Subject: Tracked smoke exhaust firefighting robot, 30 a year

We supply fire brigades that cover road tunnels, warehouses and chemical plants. Their crews can't enter until the smoke is moved, so we need a tracked, radio-controlled robot that goes in first, blows the smoke out and fights the fire. We expect to sell 30 a year.

It should deliver 60,000 m3/h of air, with or without water mist, and throw 80 L/s of water along the same aim at 10 bar at the nozzle. Brigades lay up to four DN80 lines with GB 12514 snap couplings, at up to 16 bar. The aim must go from 10 degrees down to 40 up, and the air must be able to leave level from 2.4 m above the floor.

On the trailer it may be 3,100 mm long, 1,700 wide and 2,700 high, and weigh 4,500 kg. It must do 4.5 km/h, climb a 25 degree ramp and pass over rubble 150 mm high. It must push debris aside with 25 kN, pull 20 kN with a line of its own, and bear a 30 kN tow from behind.

Apart from the water lines it carries everything it needs, for two hours at full air on a 35 C day. It works in smoke, spray and mud. It needs a stop button on each side within reach of a person behind it, and must stop when the radio link is lost. Moving air parts must be guarded to ISO 13857. Crews service it in a fire station with hand tools.

The builder is a special-vehicle shop with cutting, forming, machining, welding and painting. It has the usual suppliers of castings, forgings, mouldings, springs, hydraulics and electrics.

# The design

**What the loads come to**

At 10 bar water leaves at √(2 × 10⁶/1,000) = 44.7 m/s, so 80 L/s pushes back with 3.6 kN. I allow 0.9 kN more for the air. I plan on 4,000 kg, or 39.2 kN. The 25 degree ramp takes 16.6 kN plus about 3.6 kN of rolling drag. Pushing 25 kN on the level, with drag, takes about 29 kN, so the blade sizes the drives.

**Engine or batteries**

The fan needs an estimated 47 kW at its shaft. Two hours of that, with losses, is about 110 kWh, which at 150 Wh/kg is over 700 kg of cells. Engine, radiator and fuel weigh about 480 kg, and a tank is refilled in minutes between calls. The cells would also leave nothing for the tracks. I choose a 90 kW diesel with a pump stack. The fan's drive and the engine's own loads take an estimated 78 kW of it. The fuel tank holds about 60 L, and at some 20 L/h that is nearly three hours.

**Aiming without a turntable**

A turntable would have to pass 80 L/s of water and high-pressure oil through its middle. The tracks turn the robot instead. The price is that it can't aim sideways when it is wedged in rubble.

To gain height, one plain arm would tilt the barrel by 50 degrees as it rises. Pitch would then need 111 degrees of swing, and with the same ear radius about 475 mm of stroke instead of 291. Four links of 1,200 mm in two parallelograms keep the fork upright, and the aim holds while the boom lifts. They raise the barrel's pivot from 1,815 to 2,734 mm.

**Tracks with the drive at the peak**

Each track runs round two idlers at 200 mm height and a sprocket at 556 mm. With the drive at idler height, its 190 mm case would hang 105 mm above the floor between the tracks, below the 150 mm asked. Between the tracks the lowest part is now the flange of the cross beams, at 177 mm; only screw ends within 8 mm of the tracks' edges lie lower.

Each drive gives 3,000 N m on a 200.5 mm pitch radius, so both pull 29.9 kN. At 430 degrees a second that is 1.5 m/s. The brakes are set by springs.

In reverse at peak torque the front idler sees about 44 kN. Its recoil spring is caged at 535 mm from 636 free, and at 446 N/mm that holds 45 kN. It should yield to a stone, not to the drive, but a hot-coiled spring can be off by more than that 1 kN, so the tie rod's nuts must be set by measured load. Two jack screws move the whole cage to tighten the track.

**Boom, pitch and blade**

| Axis | Cylinders | Shortest lever | Torque at 16 MPa | Need |
|---|---|---|---|---|
| Boom, at the top | two of 50 mm bore, pushing 62.8 kN | 178 mm | 11.2 kN m | about 4.8 |
| Pitch | two of 40/22 mm, pulling 28 kN | 234 mm | 6.5 kN m | under 3.4 |
| Blade | two of 63/35 mm, pulling 69 kN | 234 mm | 16 kN m | about 9.7 |

The boom's need is 640 kg of head, fork and links at 771 mm; up there the jet's backward push lifts more than its downward part presses. With the boom down and the jet aimed high it is 11.4 kN m against 18. The pitch figure puts all 340 kg of the wet barrel 1 m ahead of the trunnions. The jet passes through their axis and adds nothing. The blade's is 25 kN at its edge, 347 mm below the pivot when it digs deepest, plus about 1 kN m for its own weight. Load-holding valves on the cylinders lock all three.

The lower links are box tube, 110 × 60 × 5 mm in S355. At the lift cylinder they bend with 4.7 kN × 0.72 m = 3.4 kN m, about 80 MPa. The upper links only push and pull, so 70 mm depth is enough. Boom and blade share one 40 mm pin and one bronze bush.

**Moving the air**

The fan sits in a 664 mm duct, driven 1:1 at 3,300 rpm by a 12 kg hydraulic motor in a central pod. Its power crosses the moving boom in hoses. Nine cast blades turn with 4 mm of tip gap, and five curved vanes take out the swirl and carry the pod.

I estimate 60,000 m3/h in a bare duct, but about 50,000 past the intake guard, water pipes and mist ring, for 47 kW. The outlet guard fills just over a fifth of the duct and adds an estimated 500 Pa to some 2,600, which leaves about 47,000 for the same power. Power rises with the cube of flow, so 60,000 would take (60/47)³ × 47 = 98 kW at the fan alone. A wider duct would help, but the 760 mm shroud already has only 30 mm a side within the fork. The shortfall is a question for the buyer: will about 47,000 do, or is a wider duct, with a new fork and boom, worth its price?

The intake guard has slots of 18 to 19 mm, and its outer face lies 123 mm from the impeller, where ISO 13857 asks 120. The outlet guard is a 6 mm plate with slots of 18 mm, welded across the duct between the pod and the water pipes. There it lies behind the mist jets and doesn't catch their spray.

**Two water paths into one nozzle**

Two inlets a side join in a stainless manifold, and a hose leads from each to the barrel. At 40 L/s a 70.3 mm bore runs at 10.3 m/s. One pipe for all 80 would run at twice that and lose about four times the pressure. With an estimated 4 bar lost, the nozzle's 10 bar needs about 14 at the inlets. The manifold's 12 mm wall, 126 mm wide inside, bends at about 88 MPa under 16 bar. One valve opens the nozzle, another a ring of 30 mist jets.

**How 30 a year shapes the pieces**

Hull, posts, frames and blade are mostly S355 plate, laser cut and welded. Most covers are 2 and 3 mm sheet, folded on the brake. Only shapes that can't be folded get tooling: the track covers are pressed, the nose is spun, and the impeller and lamp pods are cast. Pin holes in posts and fork are cut in line after welding, because weld shrinkage would pull them apart.

Engine, pumps, travel drives, cylinders, valves, tracks, nozzle, winch and all electrics but the relay board are bought.

**Hoses, cables and stopping**

The oil hoses and the loom for fork and barrel follow the right lower link through guides, with a loop at each joint. Each water hose has 2,400 mm beyond its clamp, and the longest reach takes 2,290.

Supply is 24 V. A stop button on each rear post and the radio's watchdog lie in both channels of a safety relay. When it drops, the pumps go to zero, the brakes set and the water valves shut.

**Assembly and service**

The welded hull comes first, then track frames, drives and tracks. Coolers, engine, tanks and valves are lowered in from above before the deck closes. Links, fork and the bench-built barrel follow, then the hood and inlet housings.

A louvre panel on each side gives access to the engine. The hood comes off in three parts with the boom down, so nobody works under a raised boom. Plates under the floor cover the sump plug and the charge filter.

**Check against the brief**

- Air, 60,000 m3/h: missed, about 47,000 estimated; to be measured.
- Water, 80 L/s at 10 bar: to be tested; it rests on the 4 bar loss.
- Aim: met, 15 degrees down to 46 up. Height of level air: met, 2.73 m.
- Trailer size: met, 2,750 × 1,544 × 2,440 mm; the blade adds 42 mm in mid-swing.
- Mass: 4,000 kg estimated; to be weighed.
- Speed: met, 1.5 m/s (5.4 km/h). Rubble: 177 mm, but the rollers' screw heads, 5 mm inside the tracks' edges, lie at 115 mm, too low for 150. Missed there. They must be sunk flush with the tracks' edges; a screw and washer that do this and still hold the axles have to be worked out, then tested. The track covers miss it too: they reach 32 mm outside the tracks and down to 40 mm, and must be drawn anew within the tracks' width.
- Ramp: the pull is there; grip and tipping are to be tested. With the boom up, jet and air tip it backward with 4.5 kN × 2.73 m = 12.3 kN m, so the controller must limit boom height and jet by the slope that the hull's inclinometer reads. The limits are still to be worked out, once the robot is weighed.
- Push, 25 kN: the drives give 29.9 kN against about 29, and 44.9 at their peak of 4,500 N m, but the floor must offer a grip of 0.64; to be tested.
- Line pull: 670 N m gives 20 kN on the first layer of rope (33.5 mm radius), but a single line pulls only 14 kN on a full drum. So a pulley block for 40 kN must come with the robot, and double the line back to a lug on the hull's front: 2 × 14 = 28 kN, about 27 after friction, over half the reach. Met only with the block, which still needs choosing and a place on the robot.
- Tow, 30 kN: met, 56 MPa of shear behind the eye's hole, where even S235 yields only at about 135.
- Two hours: met at about 47,000 m3/h, by 60 L at 20 L/h; at 60,000 missed, as the fan alone would outdo the engine. A 35 C day: oil near 57 C estimated; to be tested.
- Inlets: four DN80 couplings are fitted; 16 bar is to be proof-tested.
- Smoke, spray and mud: to be tested; the engine breathes smoky air through its cleaner, whose life and the power left in smoke have to be worked out.
- Service with hand tools: to be tried on the first robot, above all hooking the fan's drain hose round the pod through the outlet guard.
- Stops: provided on both sides, on the posts' rear faces 1,066 mm up, within reach from behind, and for radio loss; to be tested.
- ISO 13857: met at the intake, but by only 3 mm, so the distance is to be measured on each robot. Met at the outlet: the impeller lies 775 mm inside it, short of an arm's 850, but the guard stands 421 mm from the impeller, and for slots of up to 20 mm the standard asks only 120 mm. The engine's own fan runs ahead of the radiator, over 200 mm from the louvre screens' 10 mm slots, which ask 80.

Other weak spots: full fan and full track power exceed the engine, so the controller slows the fan. The fan coasts to rest without a brake; its run-down must be timed before anyone may open a guard. The track covers stand 32 mm outside the blade on each side until they are redrawn. The water hoses hang free between clamp and barrel, so their sweep has to be checked over the boom's whole range.

The model below has no sunk roller screws, narrower track covers, pulley block or wider duct. If the buyer wants the full 60,000 m3/h, the duct's size, fan and power have to be worked out, and fork and boom drawn anew. The robot can't be released without the buyer's answer on the air, nor before the rollers' screws are sunk, the track covers are narrowed, the pulley block is chosen and given its place, and the slope limits are set.

design.py (build123d, millimetres) builds the pieces and their assembly, and ends with product, the parts list, where each made piece names the folder of its shop programs. Its other words: bodies: what moves as one, the first standing still; joins: how the copies of a body hold; joints: a tree, each at 0 in the pose drawn; stops: copies that meet at the end of a range; loops: pins that close a linkage; couples: gears, screws, belts and cables; springs: their two ends; cables: drawn only; order: each copy with the way it comes from, and how far; show: about six seconds of the product at work; digs: goes into the ground; yearly: how many are made in a year; spec: the ratings, loads, sizes and flows of such a product; drives: what moves each axis; tools: tool points with their payload. Part 1 of 7:

FILE: design.py
"""Tracked smoke-exhaust firefighting robot. +x is the rear, -y the left side, z up."""

import math

from build123d import *


SIDES = (-1, 1)  # left, right; sizes in y are distances from the middle
CLEAR = {4: 4.5, 5: 5.5, 6: 6.6, 8: 9, 10: 11, 12: 13.5, 16: 17.5, 20: 22}  # ISO 273 medium
CLINCH = {4: (5.4, 7.9, 2), 6: (8.7, 11, 4)}  # self-clinching nuts: hole, body, height
SKIN, PANEL, PLATE = 2, 3, 10  # covers, decks and tanks, structure
SEAM = 2  # gap round doors and panels
WELD_GAP = 0.1

# Hull
HULL_Y, HULL_FRONT, HULL_REAR, HULL_TOP = 410, -907, 1094, 840
FLOOR_Z, FLOOR_T, SIDE_T, END_T = 267, 25, 15, 20
HULL_IN = HULL_Y - SIDE_T
FLOOR = FLOOR_Z + FLOOR_T
NOSE_X = HULL_FRONT - END_T
REAR_SILL_TOP = 370
DECK_Z, DECK_BEVEL, DECK_END, BAY_Y = 880, 30, -40, 335
DECK_LUG_XS, DECK_SCREW_Y, DECK_LUG_W, LUG_T = (-850, -150), 358, 50, 5
BEAM_W, BEAM_H, BEAM_WALL, BEAM_XS = 100, 80, 10, (-380, 400)  # cross beams; they lie flat, for ground clearance
BEAM_Z = FLOOR_Z - BEAM_H / 2
BEAM_BOLTS = [(dx, z) for dx in (-80, 80) for z in (202, 248)]
TOW_X, TOW_T = 1125, 15
HATCH_T, HATCH_CORNER, HATCH_INSET, HATCH_TOP = 5, 32, 36, 793
HATCHES = {"front": (-882, -417, 468), "middle": (-284, -39, 620), "rear": (28, 273, 690)}  # from, to, bottom
HATCH_SLOTS, HATCH_LAMP = ((-810, 490, 692), (-695, 524, 692)), (-750, 756)
SIGHT, SIGHT_SIZE = (-160, 718), (80, 124)
STACK_X, STACK_D, STACK_TOP, STACK_BEND, STACK_TURN, STACK_BASE, STACK_BASE_H = -486, 88.9, 1056, 60, 120, 200, 26
DECK_HATCH, DECK_HATCH_LAP = (-800, -600, -150, 150), 20  # over the oil's filler and filter
DECK_VENT, VENT_D = (-745, -300), 22  # airs the batteries' bay
CHARGE_FILTER_X, SUMP_PLUG_X, BELLY_D, BELLY_PLATE, BELLY_SCREW_Y = -255, 600, 116, (136, 200, 6), 80  # a hatch in the floor under each

# Running gear
TRACK_Y, TRACK_W, TRACK_LINKS, TRACK_BAND, TREAD_H, GUIDE_H, CORD = 590, 300, 51, 20, 16, 28, 6.5
FRONT_IDLER, REAR_IDLER, SPROCKET = (-742, 200), (712, 200), (513, 556)
IDLER_R, SPROCKET_R, ROLLER_R = 164, 194, 95
LOOP = [(*FRONT_IDLER, IDLER_R), (*REAR_IDLER, IDLER_R), (*SPROCKET, SPROCKET_R)]
ROLLER_SINK, TOP_ROLLER_X = 2, -80  # into the rubber
LOW_ROLLERS = [(x, TRACK_BAND + TREAD_H + ROLLER_R - ROLLER_SINK) for x in (-400, -135, 135, 405)]
FRAME_GAP, FRAME_T, FRAME_LOW, FRAME_TOP, FRAME_WAIST, FRAME_FRONT = 240, 20, 180, 370, 300, -510
FRAME_IN, FRAME_OUT = TRACK_Y - FRAME_GAP / 2 - FRAME_T, TRACK_Y + FRAME_GAP / 2 + FRAME_T
SEAT_TIGHT, SEAT_PLAY = 0.02, 0.04  # M7 for a ring that is pressed in, g6 for what slides on
HUB_D, HUB_BORE, HUB_L, WHEEL_GAP, RIM_T, ROLLER_T = 100, 70, 228, 112, 10, 25
BEARING_D, BEARING_OD, BEARING_W, RING_D = 40, 80, 18, 50  # ISO 15, 6208
WHEEL_BEARING_W = 23  # ISO 15, 4208
WHEEL_SEAL_W, WHEEL_RECESS = 10, 12  # a cassette seal in each end of a hub, and how far behind that end the bearing lies
WHEEL_BEARING_END = HUB_L / 2 - WHEEL_RECESS
AXLE_END, AXLE_SLOT, AXLE_BOSS, AXLE_FLOAT, AXLE_WASHER_T = 32, 32.5, 42, 1, 5  # the axles' ends lie in slots of the frame
TEETH, SPROCKET_T, SPROCKET_PILOT, SPROCKET_PCD = 15, 25, 200, 236
DRIVE_SPIGOT, DRIVE_PCD, DRIVE_FLANGE, DRIVE_BOLTS, DRIVE_BACK = 190, 230, 266, 8, 310
SLIDER, SLIDER_Z, SLIDER_L, RECOIL, BULKHEAD_T = 80, 285, 285, 40, 20  # track tensioner
# The spring, hot-coiled and preset, is caged on its tie rod at 45 kN, against 44 kN on the idler at peak pull in reverse; it gives 63 kN at its stop.
# Two jack screws move the whole cage, 20 ahead or 15 back, so that the track is tightened without letting off the spring
SPRING_D, SPRING_WIRE, SPRING_COILS, SPRING_FREE, SPRING_SEAT_T = 160, 32, 11, 636, 15
CAGE_D, CAGE_WALL, CAGE_L, CAGE_IN, JACK_Y, JACK_L, JACK_OUT = 42.4, 10, 66, 6, 58, 80, 15
YOKE_X = FRAME_FRONT - RECOIL
GUIDE_XS, BULKHEAD_X, BULKHEAD_H = (FRAME_FRONT, -306), 315, 2 * (FRAME_TOP - SLIDER_Z)
COVER_EDGE, COVER_RIM, COVER_DISH = 745, 772, 752  # y of the outer face
COVER_INSETS, COVER_DISH_X, COVER_HUB = (4, 38, 72, 106), -598, (86, 52, 44)
STANDOFF_D, COVER_HOOK, COVER_STUDS, COVER_LIFT, COVER_SLOT = 25, (230, 520), ((-255, 162), (524, 162)), 16, 14.5  # the studs' nuts lie below the hull's floor
STANDOFFS = (COVER_HOOK, *COVER_STUDS)

# Posts, cabinet and cowl
POST_FRONT, POST_REAR, POST_TOP, POST_LOW, POST_R, POST_Y, STRIP_T = 845, 1106, 1600, 385, 75, 500, 6
POST_CHIN = (33, 70)  # cut off the lower front corner, 28 clear of the track's tread
CLEVIS_GAP = POST_Y - HULL_Y - 2 * PLATE
LINK_Y = (POST_Y + HULL_Y) / 2
POST_LAMP_Z, STOP_Z, ISOLATOR_Z, POST_REFLECTOR_Z = 1322, 1066, 939, 552
SWITCH_PLATE, SWITCH_WINDOW, SWITCH_D = (66, 886, 1116), (52, 64), 22.3  # width, bottom, top; holes to IEC 60947-5-1
SWITCH_SCREWS = [(s * 26, (STOP_Z + ISOLATOR_Z) / 2) for s in SIDES]
SHELF_Z, CABINET_TOP, CABINET_BORDER = 1178, 1490, 30
BACKPLATE_SCREWS = [(y, z) for y in (-392, 392) for z in (SHELF_Z + 15, CABINET_TOP - 18)]
CONSOLE_X, CONSOLE_BASE, CONSOLE_FACE = 1128, (386, 1202, 1447), (362, 1226, 1423)  # half width, bottom, top
CONSOLE_CORNER = 10
DISPLAY, DISPLAY_SIZE = (-228, 1323), (190, 138)
FLAP = (-95, 342, 1244, 1405)
COWL_X, COWL_BASE, COWL_FACE, COWL_NOTCH = 1160, (408.2, 260, 1176), (372, 355, 1087), (100, 300)
COWL_FOOT = (1081, POST_REAR - SKIN, 275, 324)
DOOR, DOOR_CORNER = (-350, 350, 376, 1066), 42
DOOR_WINDOWS = ((-334, 334, 830, 1049), (-334, 223, 662, 774), (-334, 334, 393, 610))
LATCHES, LATCH_SIZE = {"flap": (CONSOLE_X, 296, 1322), "door": (COWL_X, 297, 717)}, (72, 98)
HINGES = [(CONSOLE_X, FLAP[0], 1280), (CONSOLE_X, FLAP[0], 1370), (COWL_X, DOOR[0], 450), (COWL_X, DOOR[0], 990)]
HINGE_PIN, HINGE_FOOT, DOOR_SWING = (-17, -5), 15, 103  # the pin from the door's inner edge
LATCH_SQUARE, LATCH_GRIP, TONGUE_T, KEEP_T = 8, 14.5, 4, 12  # the tongue passes its keep with 0.5 of play
REAR_LIGHTS = [(s * 348, 1063) for s in SIDES]
ANTENNA, BEACON, REAR_CAMERA, DETECTOR = (1015, 335), (1045, 115), (1010, 10), (1010, -160)
BOARD, BOARD_T, BOARD_HOLES = (130, 80), 1.6, [(x, y) for x in (-59, 59) for y in (-34, 34)]
BOX_Z, CONTROLLER_Y, RADIO_Y, BOX_SCREWS = 1335, -240, 262, [(x, y) for x in (-100, 100) for y in (-50, 50)]
PLUG_ROW, HULL_TILT = 165, (CONTROLLER_Y, 1422)
CASE_Y, CASE, CASE_WALL, CASE_LID = 15, (230, 150, 80), 3, 8  # seals the relay board and the safety relay
CASE_SCREWS, LID_SCREWS = ([(sx * x, sy * y) for sx in SIDES for sy in SIDES] for x, y in ((124, 50), (107, 67)))
BOARD_AT, SAFETY_AT, SAFETY, SAFETY_SCREWS = (-30, 15, 12), (70, 5, 10), (45, 100, 60), [(0, -57), (0, 57)]  # in the case

# Hood: the inside of the side and of the top, as (x, z)
HOOD_Y, HOOD_TOP_Y, HOOD_REAR, HOOD_SLOPE, HOOD_BROW = 346, 270, 841, 57, 33
HOOD_SIDE_LINE, HOOD_TOP_LINE = (-45, 1298, 1350), (-203, 1376, 1430)  # foot x, knee z, top z
HOOD_SCREW_XS, HOOD_SCREW_Y = (40, 400, 760), 366
HOOD_LAP, HOOD_LAP_XS, HOOD_LAP_Y, HOOD_TOE = 32, (330, 560, 790), 252, 36  # the top is screwed to a flange of each side, and by its toe to the deck
HOOD_TOE_SCREWS = [(HOOD_TOP_LINE[0] - HOOD_TOE / 2 - 2, s * 200) for s in SIDES]
LOUVRE_LOW, LOUVRE_HIGH, LOUVRE_FRONT, LOUVRE_REAR, LOUVRE_PITCH, LOUVRE_SLOT = 933, 1289, 35, 661, 45, 20
LOUVRE_SCREWS, LOUVRE_LAP = ((62, 944), (648, 944), (222, 1195), (650, 1195)), 20
HOOD_VENT, HOOD_VENT_PITCH, HOOD_VENT_ROWS = (215, 8), 14, 30  # two columns in the sloping front

# Boom
LINK_L, LINK_W, LINK_WALL, LOWER_H, UPPER_H, EYE_L = 1200, 60, 5, 110, 70, 70
PIN_X, LOWER_Z, UPPER_Z, BOOM_RANGE = 945, 1190, 1505, 50
FORK_X = PIN_X - LINK_L
PIN_D, RAM_PIN_D, PIN_PLAY, BUSH_WALL, BUSH_FLANGE, PRESS = 40, 25, 0.08, 3, 4.5, 0.08
KEEPER_T, KEEPER_BITE, KEEPER_HOLES = 8, 5, ((41, -19), (41, 19))  # holes from the keeper's edge
LIFT_BASE, LIFT_ROD = (920, 881), (465, 1090)
LUG_FOOT = (-48, 92, STRIP_T)  # from the lift rod's pin
FLAG_R, FLAG_T = 33, 5  # a flag and its screw lock each clevis pin to its lugs, so that it turns only in the cylinder's bush
FLAG_ANGLES = {"lift": 42, "pitch lug": 42, "pitch ear": 0, "ram lug": 165, "blade lug": 180}  # in each lug's own plane
GREASE_WAY, GREASE_HOLE, NIPPLE_DEPTH = 7, 4, 8  # for nipples M8 x 1
RAM_GAP = 40  # between the lugs of a cylinder's eye
CHEEK_W, CHEEK_LOW, JOG_LOW, JOG_HIGH, CHEEK_Y, CHEEK_STRIP = 176, 1100, 1640, 1710, 575, 4
PIVOT_Z, FORK_LAMP_Z = 1815, 1356
TIE_SIZE, TIE_Z = (150, 200), 1175
TRUNNION_D, TRUNNION_PCD, TRUNNION_BOLTS, CAP_T = 50, 118, 9, 6
GREASE_GROOVE, DUST_RING = 6, (70, 6)  # the ring lies round the bush's flange, squeezed between pad and cheek
PITCH_Y, PITCH_BASE, PITCH_EAR = 378, (-385, 1170), (-144, 249)  # the ear as (height, length) on the barrel

# Barrel: x is up, z runs forward from the trunnions
PITCH, PITCH_LOW, PITCH_HIGH = 17, -15, 46
DUCT_R, DUCT_REAR, DUCT_FRONT, LIP_R = 332, -278, 990, 358
DUCT_OUT = DUCT_R + PANEL
SHROUD_R, SHROUD_REAR, SHROUD_FRONT, SHROUD_EDGE, SHROUD_CHIN = 378, -290, 890, 143, 575
NOSE_FRONT, NOSE_R, OUTLET_R = 1040, 328, 316
FRAME_ZS, SADDLE_Z, RIB_T, SHROUD_SCREWS = (660, 852), -120, 10, (0, 168, 192)
RIB_R, RIB_LAND = SHROUD_R - 3, 30  # the shroud slides over the frames, and lies only on lands at its screws
BRACKET_T, BRACKET_SPAN, BRACKET_WAYS = 15, 264, (-80, 80)  # the pitch bracket
PAD, PAD_Y, PAD_T, PAD_HOLES = 170, 405, 25, (110, 6, 8)  # circle, count, size
FEED_ANGLE, FEED_R, FEED_Z, FEED_L, FEED_SLOT = 50, 425, 765, 145, (345, 96)
FEED_FEET = (FEED_Z - 62, FEED_Z + 62)
PIPE_D, PIPE_WALL, TEE = 76.1, 2.9, 76  # DN65 to EN 10253
SOCKET_D, SOCKET_IN, SOCKET_OUT = 90, 290, 345
COLLECTOR_R, COLLECTOR_Z, COLLECTOR_L, COLLECTOR_CAP_T, PIPE_IN = 55, 705, 120, 8, 39  # joins both feed pipes behind the nozzle
FLANGE_D, FLANGE_PCD, FLANGE_T = 185, 145, 20  # EN 1092-1, DN65 PN16
FLANGE_RING, FLANGE_GROOVE = (85, 3.5), (4.7, 2.7)  # O-ring, squeezed 23%
MIST_R, MIST_TUBE, MIST_Z, MIST_JETS, MIST_FEED_D, STAY_ANGLES = 245, 30, 975, 30, 30, (120, 230, 345)
SLEEVE_STROKE, MIST_ELBOW = 30, 38
GUARD_Z, GUARD_LUGS, GUARD_SCREW_R = 30, (0, 120, 240), 316
GUARD_R, GUARD_BAR, GUARD_SLOT, GUARD_RIBS, GUARD_BOSS = DUCT_R - 3, 3, 18, 9, (60, 25)
OUTLET_GUARD_Z, OUTLET_GUARD_T, OUTLET_RIM, OUTLET_BAR, OUTLET_TIE_Y = 686, 6, 5, 4, 110  # between the drain hose's bend and the collector
FAN_R, FAN_BLADES, FAN_HUB_R, FAN_HUB_Z, FAN_HUB_L, FAN_BOSS_Z = 328, 9, 130, 150, 115, 305  # at 3300 rpm about 60,000 m3/h in a bare duct, 47,000 as built
FAN_SECTIONS = [(116, 112, 55, 16), (230, 134, 41, 11), (332, 148, 32, 6)]  # radius, chord, angle, thickness
FAN_RIM_T, FAN_WEB_T, FAN_BOSS_R, FAN_TRIM_PCD = 14, 15, 36, 190
POD_R, POD_Z, POD_L, POD_PCD, VANES, VANE_T = 127, 320, 340, 215, 5, 4
VANE_R, VANE_ENTRY, VANE_EXIT, VANE_Z = 400, 35, -3, 240  # a vane's curve, its edges' angles to the axis, and where on the pod it runs straight
MOUNT_T, MOUNT_SPIGOT, SLEEVE_L, HOUSING_D, HOUSING_L = 12, 3, 30, 160, 124
HOUSING_Z = POD_Z + MOUNT_T
MOTOR_PILOT, MOTOR_PCD, MOTOR_SHAFT = 100, 125, 30  # ISO 3019-2, 100 B4
MOTOR_PORT_ZS, MOTOR_PORT_R, PORT_D, PORT_DEPTH, PORT_COLLAR = (490, 548), 70, 27, 20, 20  # ISO 6149, M27 x 2
FAN_PIPE_D, FAN_PIPE_WALL, FAN_PIPE_L, POD_WAY_D = 32, 6, 258, 38  # stand pipes from the motor to the outside of the duct
PIPE_END, ELBOW_TURNS = (36, 12, 30, 16), (10, 40)  # ISO 8434-1, 20 S: flats, their height, thread, its length; each elbow's turn to the right
POD_SCREW_ZS = (868, 965)

# Inlets: profiles as (x, z)
INLET_Y, INLET_ZS, INLET_FACE, INLET_BEVEL = 598, (508, 704), 672, 25
INLET_RIM = [(760, 844), (1007, 844), (1058, 793), (1058, 441), (1011, 394), (925, 394), (877, 441), (733, 751)]
INLET_FLAT, INLET_CUT = 1038, 85
MANIFOLD_WALL, MANIFOLD_LID, SPOT_FACE = 12, 20, 8.5  # for 16 bar
MANIFOLD_X, MANIFOLD_SIZE, MANIFOLD_LOW, MANIFOLD_MITRE, RISER_X = 920, (150, 100), 490, 33, 898
HOSE_D, HOSE_CLAMP, WELD_SOCKET = 100, (978, 1437), (88, 48)
HOUSING_SCREWS = [(972, INLET_Y + dy) for dy in (-28, 28)]
INLET_WINDOW, DRAIN_WINDOW, SPRAY_PORT_Z = (576, 130, 100), (965, 585, 60, 110), 610  # middle and size
SPRAY_D, SPRAY_START, SPRAY_END, SPRAY_APEX = 16, (790, 545, 742), (-215, 432, 836), (0.34, 1003)

# Blade: drawn on the ground, about its pivot
BLADE_PIVOT, BLADE_LIFT, BLADE_W, BLADE_BACK, BLADE_LOW, BLADE_TOP, BLADE_CORNER = (-990, 290), 48, 1480, -455, -272, 153, 40
BLADE_DIG = 6
BLADE_T, BOARD_X, BOARD_KNEE, BOARD_LEAN, BOARD_R = 10, -488, -115, 20, 300
EDGE_T, EDGE_H, EDGE_DROP, EDGE_BEVEL, EDGE_Y, EDGE_BOLTS = 12, 110, 36, 8, 365, (-250, 0, 250)
ARM_Y, ARM_T, ARM_BOSS = 340, 25, 80
BLADE_RAM_Y, BLADE_RAM_BASE, BLADE_RAM_EAR = 150, (-970, 825), (-300, -27)
WINCH, WINCH_SHELF_Z = (-1000, 941), 872
WINCH_HOOK, HOOK_R = (-1080, 0, 804.6), 24  # stowed in the shelf
LINE_LUG = (-985, 60, 790)  # its hole; a line from it passes over the raised blade
WINCH_BOLTS = [(WINCH[0] + dx, y) for dx in (-48, 48) for y in (-90, 100)]

# Engine bay
CRANK_Z, BELL_X, BELL_PCD, ISOLATOR_H = 520, 120, 381, 60  # SAE 4 flywheel housing
ENGINE_FEET = [(x, s * 240) for x in (265, 740) for s in SIDES]
OIL_COOLER_X, RADIATOR_X = 962, 1028  # the oil gets the fan's air first
COOLERS = {"oil cooler": (OIL_COOLER_X, 44), "radiator": (RADIATOR_X, 80)}  # x, depth
COOLER_Y, COOLER_TOP, COOLER_CORE = 325, 1082, (387, 1030)  # half width, the radiator's top; bottom and top of the fins
COOLER_PORTS, COOLER_PORT_WAY = {"valves": (-1, 690), "pumps": (-1, 600), "out": (1, 690)}, 44  # side and height
COOLER_MOUNT, COOLER_FEET_YS = (60, 36, 14, 18), (150, 290)  # rubber mounts: diameter, height, stud, tapped depth
STAY_Y, STAY_H, STAY_REACH, STAY_T, STAY_SCREW_Y, STAY_LUG_T = 250, 46, 30, 5, 42, 15
COOLING_FAN, COOLING_FAN_GAP, COWLING_DEPTH = (897, 740, 244), 14, 42  # x, z, radius
BAFFLE_X, BAFFLE_WAYS = HULL_REAR - END_T, [(s * 348, 1120) for s in SIDES]
TANKS = {"oil": (-712, 0, 316, 376, 515), "fuel": (-210, 270, 540, 220, 535)}  # x, y, length, width, height
TANK_FOOT, FUEL_FILLER, OIL_FILLER, RETURN_FILTER, SUCTION_Z = 32, (-420, 270), (-712, -75), (-712, 70), 335
RISER_D, RISER_WALL, RISER_L, SUCTION_D, SUCTION_L, TANK_DRAINS = 70, 5, 60, 40, 45, {"oil": (-800, 0), "fuel": (-120, 270)}
BATTERY, BATTERY_LEDGE = (278, 175, 190), (5, PLATE)  # EN 50342-2, L3 with hold-down B13
BATTERY_AT, BATTERY_STOP_W = (-686, 294, 478), 28  # one behind each front hatch
BATTERY_SCREW_X = BATTERY[0] / 2 + BATTERY_STOP_W / 2
SHELF_EARTH, FLOOR_EARTH = (-878, 360), (150, 360)
TABLE, TABLE_Z, TABLE_T, TABLE_LEG_Y = (-480, 60, -333, 105), 655, 4, -135
TABLE_WEB_YS, TABLE_WEB = (-323, -147), (30, 130, 100)  # its width at the foot and at the knee, and its depth under the top
TABLE_SCREWS = [(x, y) for x in (TABLE[0] - 19, TABLE[1] + 19) for y in (-305, -165)]
VALVE_AT, VALVE_SCREWS = (-135, -230), [(dx, dy) for dx in (-150, 150) for dy in (-60, 60)]
SILENCER_X, SILENCER_SCREWS = -225, [(dx, dy) for dx in (-130, 130) for dy in (-88, 88)]
CLEANER_AT, CLEANER_D, CLEANER_AXIS, CLEANER_SCREW_Y = (520, 0, 1040), 210, 122, 122
CLEANER_SCREWS = [(0, s * CLEANER_SCREW_Y) for s in SIDES]
ENGINE_HOSE_D = 76  # air and exhaust; both slip over their stubs

# Ways for hoses and cables
FILLER_Y, FILLER_WAYS = 380, (935, 1055, 1100, 1145)
GROMMETS = {"Hose grommet": (33, 38, 43, PANEL), "Shelf grommet": (42, 50, 55, STRIP_T), "Plate grommet": (33, 38, 43, PLATE), "Front grommet": (42, 50, 55, END_T),
            "Duct grommet": (8, 20, 24, PANEL + 0.5), "Tank grommet": (14, 22, 25, STRIP_T), "Filler grommet": (RISER_D, 80, 92, PANEL),
            "Baffle grommet": (8, 16, 19, SKIN), "Pipe grommet": (FAN_PIPE_D, 40, 46, PANEL + 0.8), "Drain grommet": (12, 20, 24, PANEL + 0.5)}  # bore, hole, lip, sheet
FRONT_WAYS, POST_WAYS = [(s * 250, 802) for s in SIDES], [(1045, z) for z in (1000, 1322)]
SHELF_WAYS, DRAIN_WAY = [(885, y) for y in (-295, -185, -55, 240)], (190, 540)  # the latter as angle and length on the duct
FRAME_WAY_R, FRAME_WAY_D, LAMP_WAY_Z, NOZZLE_WAY_Z = 355, 16, 985, 880
HOSE_GUIDE_XS, TIE_GUIDE_Y, GUIDE_DEPTH = (250, 400), 362, 66
TERMINALS, TERMINAL_Y = {"supply": -46, "lamps": -22, "control": 6, "safety": 38}, -30  # on the relay board
GLANDS, GLAND_PITCH, GLAND_Z = {"supply": 8, "left lamps": 5, "right lamps": 5, "controller": 6, "radio": 6, "stop out": 6, "stop back": 6, "rails": 8}, 24, 22  # cables' sizes


def sin(a):
    return math.sin(math.radians(a))


def cos(a):
    return math.cos(math.radians(a))


def tan(a):
    return math.tan(math.radians(a))


def ring(pcd, count, start=0.0, centre=(0, 0)):
    """Points of a bolt circle."""
    return [(centre[0] + pcd / 2 * cos(a := start + 360 * k / count), centre[1] + pcd / 2 * sin(a)) for k in range(count)]


def outline(points):
    """A face through corners (x, y) or rounded corners (x, y, radius)."""
    marks = []
    for k, p in enumerate(points):
        before, here, after = (Vector(*q[:2]) for q in (points[k - 1], p, points[(k + 1) % len(points)]))
        if len(p) == 2:
            marks.append([here])
            continue
        u, v = (before - here).normalized(), (after - here).normalized()
        half = u.get_angle(v) / 2
        marks.append([here + u * (p[2] / tan(half)), here + (u + v).normalized() * (p[2] / sin(half) - p[2]), here + v * (p[2] / tan(half))])
    edges = []
    for mark, following in zip(marks, marks[1:] + marks[:1]):
        edges += [Edge.make_three_point_arc(*mark)] if len(mark) == 3 else []
        edges += [Edge.make_line(mark[-1], following[0])] if (mark[-1] - following[0]).length > 1e-6 else []
    face = Face(Wire(edges))
    return face if face.normal_at().Z > 0 else -face


def pane(x0, x1, y0, y1, low=0, high=0):
    """A rectangle, with its lower and upper corners cut off."""
    bottom = [(x0, y0 + low), (x0 + low, y0), (x1 - low, y0), (x1, y0 + low)] if low else [(x0, y0), (x1, y0)]
    top = [(x1, y1 - high), (x1 - high, y1), (x0 + high, y1), (x0, y1 - high)] if high else [(x1, y1), (x0, y1)]
    return outline(bottom + top)


def grown(box, by):
    return box[0] - by, box[1] + by, box[2] - by, box[3] + by


def strip(line, t, r):
    """The section of a bent sheet: one face follows the line, the metal lies on its left. r is the inside radius, unless a corner has its own."""
    ways = [(Vector(*b[:2]) - Vector(*a[:2])).normalized() for a, b in zip(line, line[1:])]
    near, far = [], []
    for p, u, v in zip(line, ways[:1] + ways, ways + ways[-1:]):
        q = Vector(*p[:2]) + Vector(-u.Y - v.Y, u.X + v.X) * (t / (1 + u.dot(v)))
        turn, inside = u.cross(v).Z, p[2] if len(p) > 2 else r
        radii = ((), ()) if abs(turn) < 1e-9 else ((inside + t * (turn > 0),), (inside + t * (turn < 0),))
        near.append((*p[:2], *radii[0]))
        far.append((q.X, q.Y, *radii[1]))
    return outline(near + far[::-1])


def tangents(wheels, grow=0.0):
    """For each wheel (x, y, r) of a loop that runs anticlockwise: its centre, its radius, and the angles where the loop meets and leaves it."""
    leaves = [math.degrees(math.atan2(b[1] - a[1], b[0] - a[0]) - math.acos((a[2] - b[2]) / math.dist(a[:2], b[:2]))) for a, b in zip(wheels, wheels[1:] + wheels[:1])]
    return [(Vector(x, y), r + grow, leaves[k - 1], leaves[k - 1] + (leaves[k] - leaves[k - 1]) % 360) for k, (x, y, r) in enumerate(wheels)]


def belt_edges(wheels, grow=0.0):
    arcs = [[c + Vector(r * cos(a), r * sin(a)) for a in (a0, (a0 + a1) / 2, a1)] for c, r, a0, a1 in tangents(wheels, grow)]
    return [e for arc, following in zip(arcs, arcs[1:] + arcs[:1]) for e in (Edge.make_three_point_arc(*arc), Edge.make_line(arc[2], following[0]))]


def belt(wheels, grow=0.0):
    """The face inside a taut loop round the wheels."""
    return Face(Wire(belt_edges(wheels, grow)))


def folded(facets, inside, t, r, mitre=0.3):
    """A folded sheet from the flat faces of its inner side, each a list of corners.

    A face is bent from the first earlier one that it shares an edge with; other shared edges are mitres, welded shut."""
    facets, normals = [[Vector(*p) for p in f] for f in facets], []
    for f in facets:
        normal = sum(((a - f[0]).cross(b - f[0]) for a, b in zip(f[1:], f[2:])), Vector()).normalized()
        if normal.dot(f[0] - Vector(*inside)) < 0:
            f.reverse()
            normal = -normal
        normals.append(normal)
    cuts, bends = [[0.0] * len(f) for f in facets], []
    for j, child in enumerate(facets):
        shared = [(i, a, b) for i, f in enumerate(facets[:j]) for a in range(len(f)) for b in range(len(child))
                  if (f[a - 1] - child[b]).length < 1e-3 and (f[a] - child[b - 1]).length < 1e-3]
        for n, (i, a, b) in enumerate(shared):
            hollow = normals[j].dot(normals[i].cross(facets[i][a] - facets[i][a - 1])) > 0
            cuts[i][a] = cuts[j][b] = mitre if n else (r + t * hollow) * tan(normals[i].get_angle(normals[j]) / 2)
            bends += [] if n else [(i, a, j, b, hollow)]
    flats = []
    for f, normal, cut in zip(facets, normals, cuts):
        inward, corners = [normal.cross(f[k] - f[k - 1]).normalized() for k in range(len(f))], []
        for p, u, v, du, dv in zip(f, inward, inward[1:] + inward[:1], cut, cut[1:] + cut[:1]):
            corners.append(p + (u * (du - dv * u.dot(v)) + v * (dv - du * u.dot(v))) / (1 - u.dot(v) ** 2))
        flats.append(corners)
    solids = [Solid.extrude(Face(Wire.make_polygon(f)), n * t) for f, n in zip(flats, normals)]
    for i, a, j, b, hollow in bends:
        origin, way = flats[i][a - 1], (flats[i][a] - flats[i][a - 1]).normalized()
        relief = [t / 2 * bool(cuts[i][k % len(cuts[i])]) for k in (a - 1, a + 1)]
        start = origin + way * max(relief[0], (flats[j][b] - origin).dot(way))
        end = origin + way * min((flats[i][a] - origin).length - relief[1], (flats[j][b - 1] - origin).dot(way))
        root = Face(Wire.make_polygon([start, end, end + normals[i] * t, start + normals[i] * t]))
        axis = Axis(start + normals[i] * (r + t), -way) if hollow else Axis(start - normals[i] * r, way)
        solids.append(Solid.revolve(root, normals[i].get_angle(normals[j]), axis))
    return solids[0].fuse(*solids[1:])


def rolled(r, z0, z1, seam=0.0):
    """The inner face of a rolled shell about z, with its seam at that angle."""
    gap = math.degrees(WELD_GAP / r)
    line = Edge.make_line((r * cos(seam + gap), r * sin(seam + gap), z0), (r * cos(seam + gap), r * sin(seam + gap), z1))
    return Face.revolve(line, 360 - 2 * gap, Axis.Z)


def plated(face, t, centre=(0, 0, 0)):
    """A rolled face with its thickness, which lies away from the axis through centre."""
    face, centre = face.faces().sort_by(SortBy.AREA)[-1], Vector(*centre)
    spot = face.vertices()[0].center()
    return Solid.thicken(face, t if face.normal_at(spot).dot(spot - centre) > 0 else -t)


def radial(angle, z, r=0.0, y=0.0):
    """A plane that looks out from the barrel's axis."""
    return Plane((r * cos(angle) - y * sin(angle), r * sin(angle) + y * cos(angle), z), (0, 0, 1), (cos(angle), sin(angle), 0))


def holes(points, d):
    """Round holes in the sketch at hand."""
    with Locations(*[tuple(p) for p in points]):
        Circle(d / 2, mode=Mode.SUBTRACT)


def block(x0, x1, y0, y1, z0, z1, mode=Mode.ADD):
    with Locations((min(x0, x1), min(y0, y1), min(z0, z1))):
        Box(abs(x1 - x0), abs(y1 - y0), abs(z1 - z0), align=Align.MIN, mode=mode)


def rod(start, end, d, mode=Mode.ADD):
    way = Vector(*end) - Vector(*start)
    add(Solid.make_cylinder(d / 2, way.length, Plane(Vector(*start), z_dir=way)), mode=mode)


def bores(points, z0, z1, d):
    for x, y in points:
        rod((x, y, z0), (x, y, z1), d, Mode.SUBTRACT)


def tapped(start, way, d, depth):
    """A blind tapped hole: the thread, the core hole below it and the drill's point."""
    pitch = PITCHES[d]
    core, bottom = (d - pitch) / 2, depth + 3 * pitch
    section = Wire.make_polygon([(0, 0, 0), (d / 2, 0, 0), (d / 2, 0, depth), (core, 0, depth), (core, 0, bottom), (0, 0, bottom + core / tan(59))])
    add(Plane(start, z_dir=way).location * Solid.revolve(Face(section), 360, Axis.Z), mode=Mode.SUBTRACT)


PITCHES = {3: 0.5, 4: 0.7, 5: 0.8, 6: 1, 8: 1.25, 10: 1.5, 12: 1.75, 16: 2, 20: 2.5}
FROM_BASE = (Align.CENTER, Align.CENTER, Align.MIN)


# ---------------------------------------------------------------- hull

def hatch_box(name):
    return *HATCHES[name], HATCH_TOP


def hatch_screws(name):
    x0, x1, z0, z1 = grown(hatch_box(name), -HATCH_INSET)
    return [(x, z) for x in (x0, x1) for z in (z0 - 8, z1 + 8)]


def tank_screws(name):
    x, y, length, width, _ = TANKS[name]
    return [(x + sx * (length / 2 + TANK_FOOT / 2 + 1), y + sy * (width / 2 - 35)) for sx in SIDES for sy in SIDES]


DRIVE_SCREWS = ring(DRIVE_PCD, DRIVE_BOLTS, 22.5, SPROCKET)
COOLER_FEET = [(RADIATOR_X, s * y) for s in SIDES for y in COOLER_FEET_YS]
BELLY_HATCHES, BELLY_HOLES = [(CHARGE_FILTER_X, 0), (SUMP_PLUG_X, 0)], [(0, s * BELLY_SCREW_Y) for s in SIDES]
BELLY_SCREWS = [(x, y) for x, _ in BELLY_HATCHES for _, y in BELLY_HOLES]


def make_hull_floor():
    # Carries engine, coolers and tanks
    with BuildPart() as part:
        with BuildSketch():
            add(pane(NOSE_X, HULL_REAR, -HULL_Y, HULL_Y))
            holes(ENGINE_FEET + COOLER_FEET, CLEAR[12])
            holes(tank_screws("oil") + tank_screws("fuel") + TABLE_SCREWS + BELLY_SCREWS, 10)
            holes(BELLY_HATCHES, BELLY_D)
            holes([FLOOR_EARTH], 8)
            holes([(0, 0), *TANK_DRAINS.values()], 30)  # drains
        extrude(amount=FLOOR_T)
    return part.part


def make_belly_plate():
    # With it off, the engine's oil is drained or the charge filter unscrewed from below
    with BuildPart() as part:
        with BuildSketch():
            RectangleRounded(*BELLY_PLATE[:2], 20)
            holes(BELLY_HOLES, CLEAR[10])
        extrude(amount=-BELLY_PLATE[2])
    return part.part


def make_hull_side():
    with BuildPart() as part:
        with BuildSketch(Plane.XZ):
            add(pane(HULL_FRONT, HULL_REAR, FLOOR, HULL_TOP))
            for name in HATCHES:
                x0, x1, z0, z1 = hatch_box(name)
                add(pane(x0 + 55, x1 - 55, z0 + 10, z1 - 8, 15, 15), mode=Mode.SUBTRACT)
                holes(hatch_screws(name), 8)
            holes([SPROCKET], DRIVE_SPIGOT + 4)
            holes(DRIVE_SCREWS, CLEAR[16])
            holes([SPRAY_FOOT], 6)
        extrude(amount=SIDE_T / 2, both=True)
    return part.part


def make_hull_front():
    # With ways for the blade's hoses and the winch's cable
    with BuildPart() as part:
        with BuildSketch(Plane.YZ):
            add(pane(-HULL_Y, HULL_Y, FLOOR, HULL_TOP))
            holes(FRONT_WAYS, GROMMETS["Front grommet"][1])
        extrude(amount=END_T)
    return part.part


def make_hull_rear():
    # A low sill behind the cowl
    with BuildPart() as part:
        with BuildSketch(Plane.YZ):
            add(pane(-HULL_IN, HULL_IN, FLOOR, REAR_SILL_TOP))
        extrude(amount=END_T)
    return part.part


def make_tow_eye():
    with BuildPart() as part:
        with BuildSketch():
            add(outline([(-150, -70), (-60, -70), (34, -34, 25), (34, 34, 25), (-60, 70), (-150, 70)]))
            holes([(0, 0)], 32)
        extrude(amount=TOW_T)
    return part.part


def box_section(w, h, wall):
    """A cold-formed hollow section to EN 10219."""
    with BuildSketch() as section:
        RectangleRounded(w, h, 2 * wall)
        RectangleRounded(w - 2 * wall, h - 2 * wall, wall, mode=Mode.SUBTRACT)
    return section.sketch


def make_cross_beam():
    with BuildPart() as part:
        extrude(Plane.XZ * box_section(BEAM_W, BEAM_H, BEAM_WALL), amount=FRAME_IN - FRAME_T, both=True)
    return part.part


def make_beam_flange():
    # The track frame is bolted to it
    with BuildPart() as part:
        with BuildSketch(Plane.XZ):
            add(pane(-108, 108, BEAM_Z - BEAM_H / 2 - 10, FLOOR_Z + 12, 12, 12))
            holes(BEAM_BOLTS, CLEAR[16])
            holes([(0, BEAM_Z)], 20)  # vent
        extrude(amount=FRAME_T / 2, both=True)
    return part.part


def make_drive_collar():
    # Ties the travel drive's tower to the hull
    with BuildPart() as part:
        with BuildSketch():
            Circle(DRIVE_FLANGE / 2 + 12)
            Circle(DRIVE_SPIGOT / 2 + 2, mode=Mode.SUBTRACT)
            holes(ring(DRIVE_PCD, DRIVE_BOLTS, 22.5), CLEAR[16])
        extrude(amount=FRAME_IN - HULL_Y)
    return part.part


DECK_IN_Z, DECK_IN_Y = DECK_Z - PANEL, HULL_Y - PANEL
DECK_FLAT_Y = HULL_Y - DECK_BEVEL
DECK_SCREWS = [(x, s * DECK_SCREW_Y) for s in SIDES for x in DECK_LUG_XS]
DECK_HATCH_SCREWS = [(x, y) for edge in [grown(DECK_HATCH, -DECK_HATCH_LAP / 2)] for x in edge[:2] for y in edge[2:]]


def make_deck():
    front, end = NOSE_X + PANEL, DECK_END - 1
    top = [(front + DECK_BEVEL, s * DECK_FLAT_Y, DECK_IN_Z) for s in SIDES] + [(end, -s * DECK_FLAT_Y, DECK_IN_Z) for s in SIDES]
    foot = [(front, s * DECK_IN_Y, HULL_TOP) for s in SIDES] + [(end, -s * DECK_IN_Y, HULL_TOP) for s in SIDES]
    with BuildPart() as part:
        add(folded([top, *([top[k - 1], top[k], foot[k], foot[k - 1]] for k in range(3))], (-500, 0, 0), PANEL, PANEL))
        with BuildSketch(Plane.XY.offset(DECK_Z)):
            with Locations(*DECK_SCREWS):
                Circle(CLEAR[8] / 2)
            with Locations((STACK_X, 0), FUEL_FILLER):
                Circle(40)
            with Locations(DECK_VENT):
                Circle(VENT_D / 2 + 0.25)
            add(pane(*grown(DECK_HATCH, -DECK_HATCH_LAP), 12, 12))
            with Locations(*DECK_HATCH_SCREWS, *HOOD_TOE_SCREWS):
                Circle(CLINCH[6][0] / 2)
        extrude(amount=-PANEL, mode=Mode.SUBTRACT)
    return part.part


def make_deck_hatch():
    with BuildPart() as part:
        with BuildSketch() as plate:
            add(pane(*DECK_HATCH))
            fillet(plate.vertices(), 8)
            holes(DECK_HATCH_SCREWS, CLEAR[6])
        extrude(amount=PANEL)
    return part.part


SILL_L = POST_FRONT - DECK_END


def make_left_sill():
    with BuildPart() as part:
        with BuildSketch(Plane.YZ.offset(DECK_END)):
            add(strip([(-DECK_IN_Y, HULL_TOP), (-DECK_FLAT_Y, DECK_IN_Z), (-BAY_Y, DECK_IN_Z)], PANEL, PANEL))
        extrude(amount=SILL_L)
        bores([(x, -HOOD_SCREW_Y) for x in HOOD_SCREW_XS], DECK_IN_Z, DECK_Z, CLINCH[6][0])
    return part.part


def other_hand(piece):
    with BuildPart() as part:
        add(piece)
        mirror(about=Plane.XZ, mode=Mode.REPLACE)
    return part.part


def make_right_sill():
    return other_hand(make_left_sill())


def make_deck_lug():
    line = [(-HULL_IN, HULL_TOP - 50), (-HULL_IN, HULL_TOP), (-DECK_FLAT_Y + 6, DECK_IN_Z), (-BAY_Y - 5, DECK_IN_Z)]
    with BuildPart() as part:
        with BuildSketch(Plane.YZ):
            add(strip(line[::-1], LUG_T, 6))
        extrude(amount=DECK_LUG_W / 2, both=True)
        bores([(0, -DECK_SCREW_Y)], DECK_IN_Z - LUG_T, DECK_IN_Z, CLEAR[8])
    return part.part


LAMP_EARS = [(-36, 0), (36, 0)]


def hatch(name):
    with BuildSketch() as plate:
        corner = min(HATCH_CORNER, (HATCH_TOP - HATCHES[name][2]) // 4)
        add(pane(*hatch_box(name), corner, corner))
        holes(hatch_screws(name), CLEAR[8])
    return plate.sketch


def make_front_hatch():
    with BuildPart() as part:
        with BuildSketch(Plane.XZ):
            add(hatch("front"))
            for x, z0, z1 in HATCH_SLOTS:
                with Locations((x, (z0 + z1) / 2)):
                    SlotOverall(z1 - z0, 16, rotation=90, mode=Mode.SUBTRACT)
            holes([(HATCH_LAMP[0] + x, HATCH_LAMP[1]) for x, _ in LAMP_EARS], 4)
            holes([HATCH_LAMP], 12)
        extrude(amount=HATCH_T / 2, both=True)
    return part.part


def make_middle_hatch():
    (x, z), (w, h) = SIGHT, SIGHT_SIZE
    with BuildPart() as part:
        with BuildSketch(Plane.XZ):
            add(hatch("middle"))
            add(pane(x - w / 2, x + w / 2, z - h / 2, z + h / 2, 16, 16), mode=Mode.SUBTRACT)
        extrude(amount=HATCH_T / 2, both=True)
    return part.part


def make_rear_hatch():
    with BuildPart() as part:
        extrude(Plane.XZ * hatch("rear"), amount=HATCH_T / 2, both=True)
    return part.part


def make_sight_pane():
    w, h = SIGHT_SIZE
    with BuildPart() as part:
        with BuildSketch():
            add(pane(-w / 2 - 14, w / 2 + 14, -h / 2 - 4, h / 2 + 4, 18, 18))
        extrude(amount=4)
    return part.part


def frustum(face, base):
    """The faces of a raised panel: its front, and the bevels down to the base."""
    return [face, *([face[k - 1], face[k], base[k], base[k - 1]] for k in range(len(face)))]


def make_stack_base():
    square = lambda half, z: [(-half, -half, z), (half, -half, z), (half, half, z), (-half, half, z)]
    with BuildPart() as part:
        add(folded(frustum(square(STACK_BASE / 2 - 24, STACK_BASE_H - SKIN), square(STACK_BASE / 2, 0)), (0, 0, 0), SKIN, SKIN))
        bores([(0, 0)], 0, STACK_BASE_H, STACK_D - 8)
    return part.part


STACK_L = round(STACK_TOP - STACK_D / 2 - STACK_BEND - DECK_Z - STACK_BASE_H)


def tube(d, wall, length):
    with BuildPart() as part:
        with BuildSketch():
            Circle(d / 2)
            Circle(d / 2 - wall, mode=Mode.SUBTRACT)
        extrude(amount=length)
    return part.part


def make_stack_pipe():
    return tube(STACK_D, 3.2, STACK_L)


# ---------------------------------------------------------------- running gear

TOP_RUN = tangents(LOOP)[0][2] - 90  # its slope
TOP_ROLLER = (TOP_ROLLER_X, FRONT_IDLER[1] + (IDLER_R - ROLLER_R + ROLLER_SINK + (TOP_ROLLER_X - FRONT_IDLER[0]) * sin(TOP_RUN)) / cos(TOP_RUN))
ROLLERS = [*LOW_ROLLERS, TOP_ROLLER]
AXLES = [FRONT_IDLER, REAR_IDLER, *ROLLERS]
AXLE_WAYS = [180, 0, *[-90] * len(LOW_ROLLERS), 90]  # each slot opens away from its wheel's load


def slot(start, angle, length, width):
    """A slot in the sketch at hand, from the middle of one end to the middle of the other."""
    with Locations((start[0] + length / 2 * cos(angle), start[1] + length / 2 * sin(angle))):
        SlotCenterToCenter(length, width, rotation=angle, mode=Mode.SUBTRACT)


def lifted(points):
    return [(x, z + COVER_LIFT) for x, z in points]


def frame_outline(tower):
    """A side plate of the track frame: a lug for each roller, a mast for the top roller, an arm to the rear idler and, inboard, a tower for the drive and ears for the cover."""
    lugs = [p for x, z in LOW_ROLLERS for p in ((x - 85, FRAME_LOW), (x - 36, z - 34, 15), (x + 36, z - 34, 15), (x + 85, FRAME_LOW))]
    step = BULKHEAD_X + BULKHEAD_T
    with BuildSketch() as plate:
        add(outline([(FRAME_FRONT, FRAME_TOP), (FRAME_FRONT, FRAME_LOW), *lugs, (500, FRAME_LOW), (540, FRAME_LOW + 40), (540, FRAME_WAIST),
            (step + FRAME_TOP - FRAME_WAIST, FRAME_WAIST), (step, FRAME_TOP)]))
        add(belt([(500, FRAME_WAIST - 50, 50), (*REAR_IDLER, AXLE_BOSS)]))
        add(belt([*((TOP_ROLLER_X + s * 70, FRAME_TOP - 45, 35) for s in SIDES), (*TOP_ROLLER, AXLE_BOSS)]))
        if tower:
            add(belt([(300, FRAME_WAIST - 50, 40), (540, FRAME_WAIST, 60), (*SPROCKET, DRIVE_FLANGE / 2 + 12)]))
            add(belt([(COVER_HOOK[0], COVER_HOOK[1] + COVER_LIFT / 2, 36), (400, 480, 60)]))
            for x, z in COVER_STUDS:
                add(belt([(x, z, 24), (x, FRAME_LOW + 60, 45)]))
        for axle, way in zip(AXLES[1:], AXLE_WAYS[1:]):
            slot(axle, way, 60, AXLE_SLOT)
    return plate.sketch


FRAME_BOLTS = [(x + dx, z) for x in BEAM_XS for dx, z in BEAM_BOLTS]


def make_inner_frame_plate():
    # Behind the track cover
    with BuildPart() as part:
        with BuildSketch(Plane.XZ):
            add(frame_outline(True))
            holes([SPROCKET], DRIVE_SPIGOT + 0.6)
            holes(DRIVE_SCREWS, CLEAR[16])
            holes(FRAME_BOLTS, 16)
            for standoff in STANDOFFS:
                slot(standoff, 90, COVER_LIFT, COVER_SLOT)
            holes(lifted([COVER_HOOK]), 23)  # a keyhole: the cover hangs in it by its upper nut
        extrude(amount=FRAME_T / 2, both=True)
    return part.part


def make_outer_frame_plate():
    with BuildPart() as part:
        with BuildSketch(Plane.XZ):
            add(frame_outline(False))
            holes(lifted(COVER_STUDS), STANDOFF_D + 6)
        extrude(amount=FRAME_T / 2, both=True)
    return part.part


def make_slider_guide():
    with BuildPart() as part:
        with BuildSketch(Plane.YZ):
            Rectangle(FRAME_GAP, BULKHEAD_H)
            Rectangle(SLIDER + 1.2, SLIDER + 1.2, mode=Mode.SUBTRACT)
        extrude(amount=BULKHEAD_T)
    return part.part

JACKS = [(s * JACK_Y, 0) for s in SIDES]


def make_frame_bulkhead():
    # Guides the cage's sleeve, and is tapped for the jack screws
    with BuildPart() as part:
        with BuildSketch(Plane.YZ):
            Rectangle(FRAME_GAP, BULKHEAD_H)
            holes([(0, 0)], CAGE_D + 1)
            holes(JACKS, 20)
        extrude(amount=BULKHEAD_T)
    return part.part


def make_frame_top():
    with BuildPart() as part:
        with BuildSketch():
            add(pane(FRAME_FRONT, BULKHEAD_X + BULKHEAD_T, -FRAME_GAP / 2, FRAME_GAP / 2))  # ends before the tensioner's nuts, so that a spanner reaches them
        extrude(amount=PLATE)
    return part.part


def make_idler_slider():
    # Lets the front idler give way to a stone in the track
    with BuildPart() as part:
        block(0, SLIDER_L, -SLIDER / 2, SLIDER / 2, -SLIDER / 2, SLIDER / 2)
        tapped((SLIDER_L, 0, 0), (-1, 0, 0), 20, 40)
    return part.part


SPRING_X = YOKE_X + SLIDER_L + SPRING_SEAT_T
REAR_SEAT_X = BULKHEAD_X - JACK_OUT
SPRING_L = REAR_SEAT_X - SPRING_SEAT_T - SPRING_X
TIE_ROD_L, TIE_ROD_IN = 710, 35  # its nuts set the spring's length, once


def make_recoil_spring():
    return tube(SPRING_D, SPRING_WIRE, SPRING_L)


def make_spring_seat():
    # The recess in its back takes the cage's sleeve
    r, pilot, bore, recess = SPRING_D / 2, SPRING_D / 2 - SPRING_WIRE - 1, 20.5 / 2, CAGE_D / 2 + 0.1
    return turned([(bore, CAGE_IN), (recess, CAGE_IN), (recess, 0.5), (recess + 0.5, 0), (r - 1, 0), (r, 1), (r, SPRING_SEAT_T), (pilot, SPRING_SEAT_T), (pilot, SPRING_SEAT_T + 12), (pilot - 2, SPRING_SEAT_T + 14),
        (bore, SPRING_SEAT_T + 14)])


def make_cage_sleeve():
    # Set in the rear seat with retaining compound; the tie rod's nuts bear on it, and it slides in the bulkhead
    return tube(CAGE_D, CAGE_WALL, CAGE_L)


def make_idler_yoke():
    with BuildPart() as part:
        with BuildSketch(Plane.YZ):
            Rectangle(FRAME_GAP, BULKHEAD_H)
        extrude(amount=-BULKHEAD_T)
    return part.part


def make_idler_arm():
    reach, z = YOKE_X - FRONT_IDLER[0], FRONT_IDLER[1]
    with BuildPart() as part:
        with BuildSketch(Plane.XZ):
            add(outline([(-34, -AXLE_BOSS, 12), (40, -AXLE_BOSS), (reach, FRAME_TOP - BULKHEAD_H - z), (reach, FRAME_TOP - z), (reach - 40, FRAME_TOP - z),
                (-34, AXLE_BOSS - 8, 12)]))
            slot((0, 0), AXLE_WAYS[0], 60, AXLE_SLOT)
        extrude(amount=FRAME_T / 2, both=True)
    return part.part


def turned(profile):
    """A solid of revolution about z from its half section (r, z)."""
    with BuildPart() as part:
        with BuildSketch(Plane.XZ):
            add(outline(profile))
        revolve(axis=Axis.Z)
    return part.part


def make_wheel_hub():
    # For two bearings 4208 and their seals; it is packed with grease for life
    end, floor, seat = HUB_L / 2, WHEEL_BEARING_END - WHEEL_BEARING_W, (BEARING_OD - SEAT_TIGHT) / 2
    half = [(HUB_D / 2, end - 1), (HUB_D / 2 - 1, end), (seat + 1, end), (seat, end - 1), (seat, floor), (HUB_BORE / 2, floor)]
    return turned(half + [(r, -z) for r, z in half[::-1]])


AXLE_IN, AXLE_OUT = 0.5 - FRAME_GAP / 2 - FRAME_T, FRAME_GAP / 2 + FRAME_T + AXLE_FLOAT / 2


def make_wheel_axle():
    # A dead axle. Its collar is clamped to the inner plate; its outer end floats, so that the bearings aren't pinched
    collar_z, neck_z, r, end = -FRAME_GAP / 2, FRAME_GAP / 2 - AXLE_FLOAT, (BEARING_D - SEAT_PLAY) / 2, AXLE_END / 2
    with BuildPart() as part:
        add(turned([(0, AXLE_IN), (end - 1, AXLE_IN), (end, AXLE_IN + 1), (end, collar_z), (RING_D / 2 - 1, collar_z), (RING_D / 2, collar_z + 1),
            (RING_D / 2, -WHEEL_BEARING_END - 1), (RING_D / 2 - 0.5, -WHEEL_BEARING_END), (r, -WHEEL_BEARING_END),
            (r, neck_z - 1), (r - 1, neck_z), (end, neck_z), (end, AXLE_OUT - 1), (end - 1, AXLE_OUT), (0, AXLE_OUT)]))
        for z, way in ((AXLE_IN, 1), (AXLE_OUT, -1)):
            tapped((0, 0, z), (0, 0, way), 16, 34)
    return part.part


def make_axle_washer():
    return washer(CLEAR[16], RING_D + 5, AXLE_WASHER_T)


def sleeve(bore, d, length, edge=0.5):
    return turned([(bore / 2 + edge, 0), (d / 2 - edge, 0), (d / 2, edge), (d / 2, length - edge), (d / 2 - edge, length), (bore / 2 + edge, length),
        (bore / 2, length - edge), (bore / 2, edge)])


def make_axle_spacer():
    # Carries the outer seal, as the axle's collar does the inner one. Retaining compound keeps water from passing under it
    return sleeve(BEARING_D + SEAT_PLAY, RING_D, FRAME_GAP / 2 - WHEEL_BEARING_END - AXLE_FLOAT)


def make_idler_disc():
    with BuildPart() as part:
        with BuildSketch():
            Circle(IDLER_R - RIM_T - WELD_GAP)
            with BuildSketch(mode=Mode.SUBTRACT) as windows:
                Circle(IDLER_R - RIM_T - 18)
                Circle(HUB_D / 2 + 20, mode=Mode.SUBTRACT)
                with PolarLocations(IDLER_R / 2, 5):
                    Rectangle(IDLER_R, 34, mode=Mode.SUBTRACT)
                fillet(windows.vertices(), 12)
            holes([(0, 0)], HUB_D + 2 * WELD_GAP)
        extrude(amount=PLATE)
    return part.part


RIM_W = (HUB_L - WHEEL_GAP) / 2


def make_idler_rim():
    with BuildPart() as part:
        add(plated(rolled(IDLER_R - RIM_T, 0, RIM_W), RIM_T, (0, 0, 0)))
    return part.part


def make_roller_disc():
    with BuildPart() as part:
        with BuildSketch():
            Circle(ROLLER_R)
            holes([(0, 0)], HUB_D + 2 * WELD_GAP)
        extrude(amount=ROLLER_T)
    return part.part


def track_stations(shift):
    """A place for each link of the track, on its inner face: x along the track, y outward. The first lies on the sprocket; shift moves all by that part of a pitch."""
    edges = belt_edges(LOOP[2:] + LOOP[:2], CORD)
    step, out = sum(e.length for e in edges) / TRACK_LINKS, []
    for k in range(TRACK_LINKS):
        s, n = (k + shift) * step, 0
        while s > edges[n].length:
            s, n = s - edges[n].length, n + 1
        way = edges[n].tangent_at(s / edges[n].length)
        normal = Vector(way.Y, -way.X)
        out.append(Location(edges[n].position_at(s / edges[n].length) - normal * CORD, math.degrees(math.atan2(-way.Y, -way.X))))
    return out


SPROCKET_PHASE = tangents(LOOP)[2][2]
SPROCKET_SCREWS = ring(SPROCKET_PCD, 10)


def make_sprocket():
    # Its teeth run in the track's core windows
    root, tip = SPROCKET_R - 8, SPROCKET_R + 18
    with BuildPart() as part:
        with BuildSketch():
            Circle(SPROCKET_R)
            with PolarLocations(0, TEETH, SPROCKET_PHASE):
                add(outline([(root, -21), (tip, -10, 5), (tip, 10, 5), (root, 21)]))
            holes([(0, 0)], SPROCKET_PILOT + 0.6)
            holes(SPROCKET_SCREWS, CLEAR[12])
        extrude(amount=SPROCKET_T / 2, both=True)
    return part.part
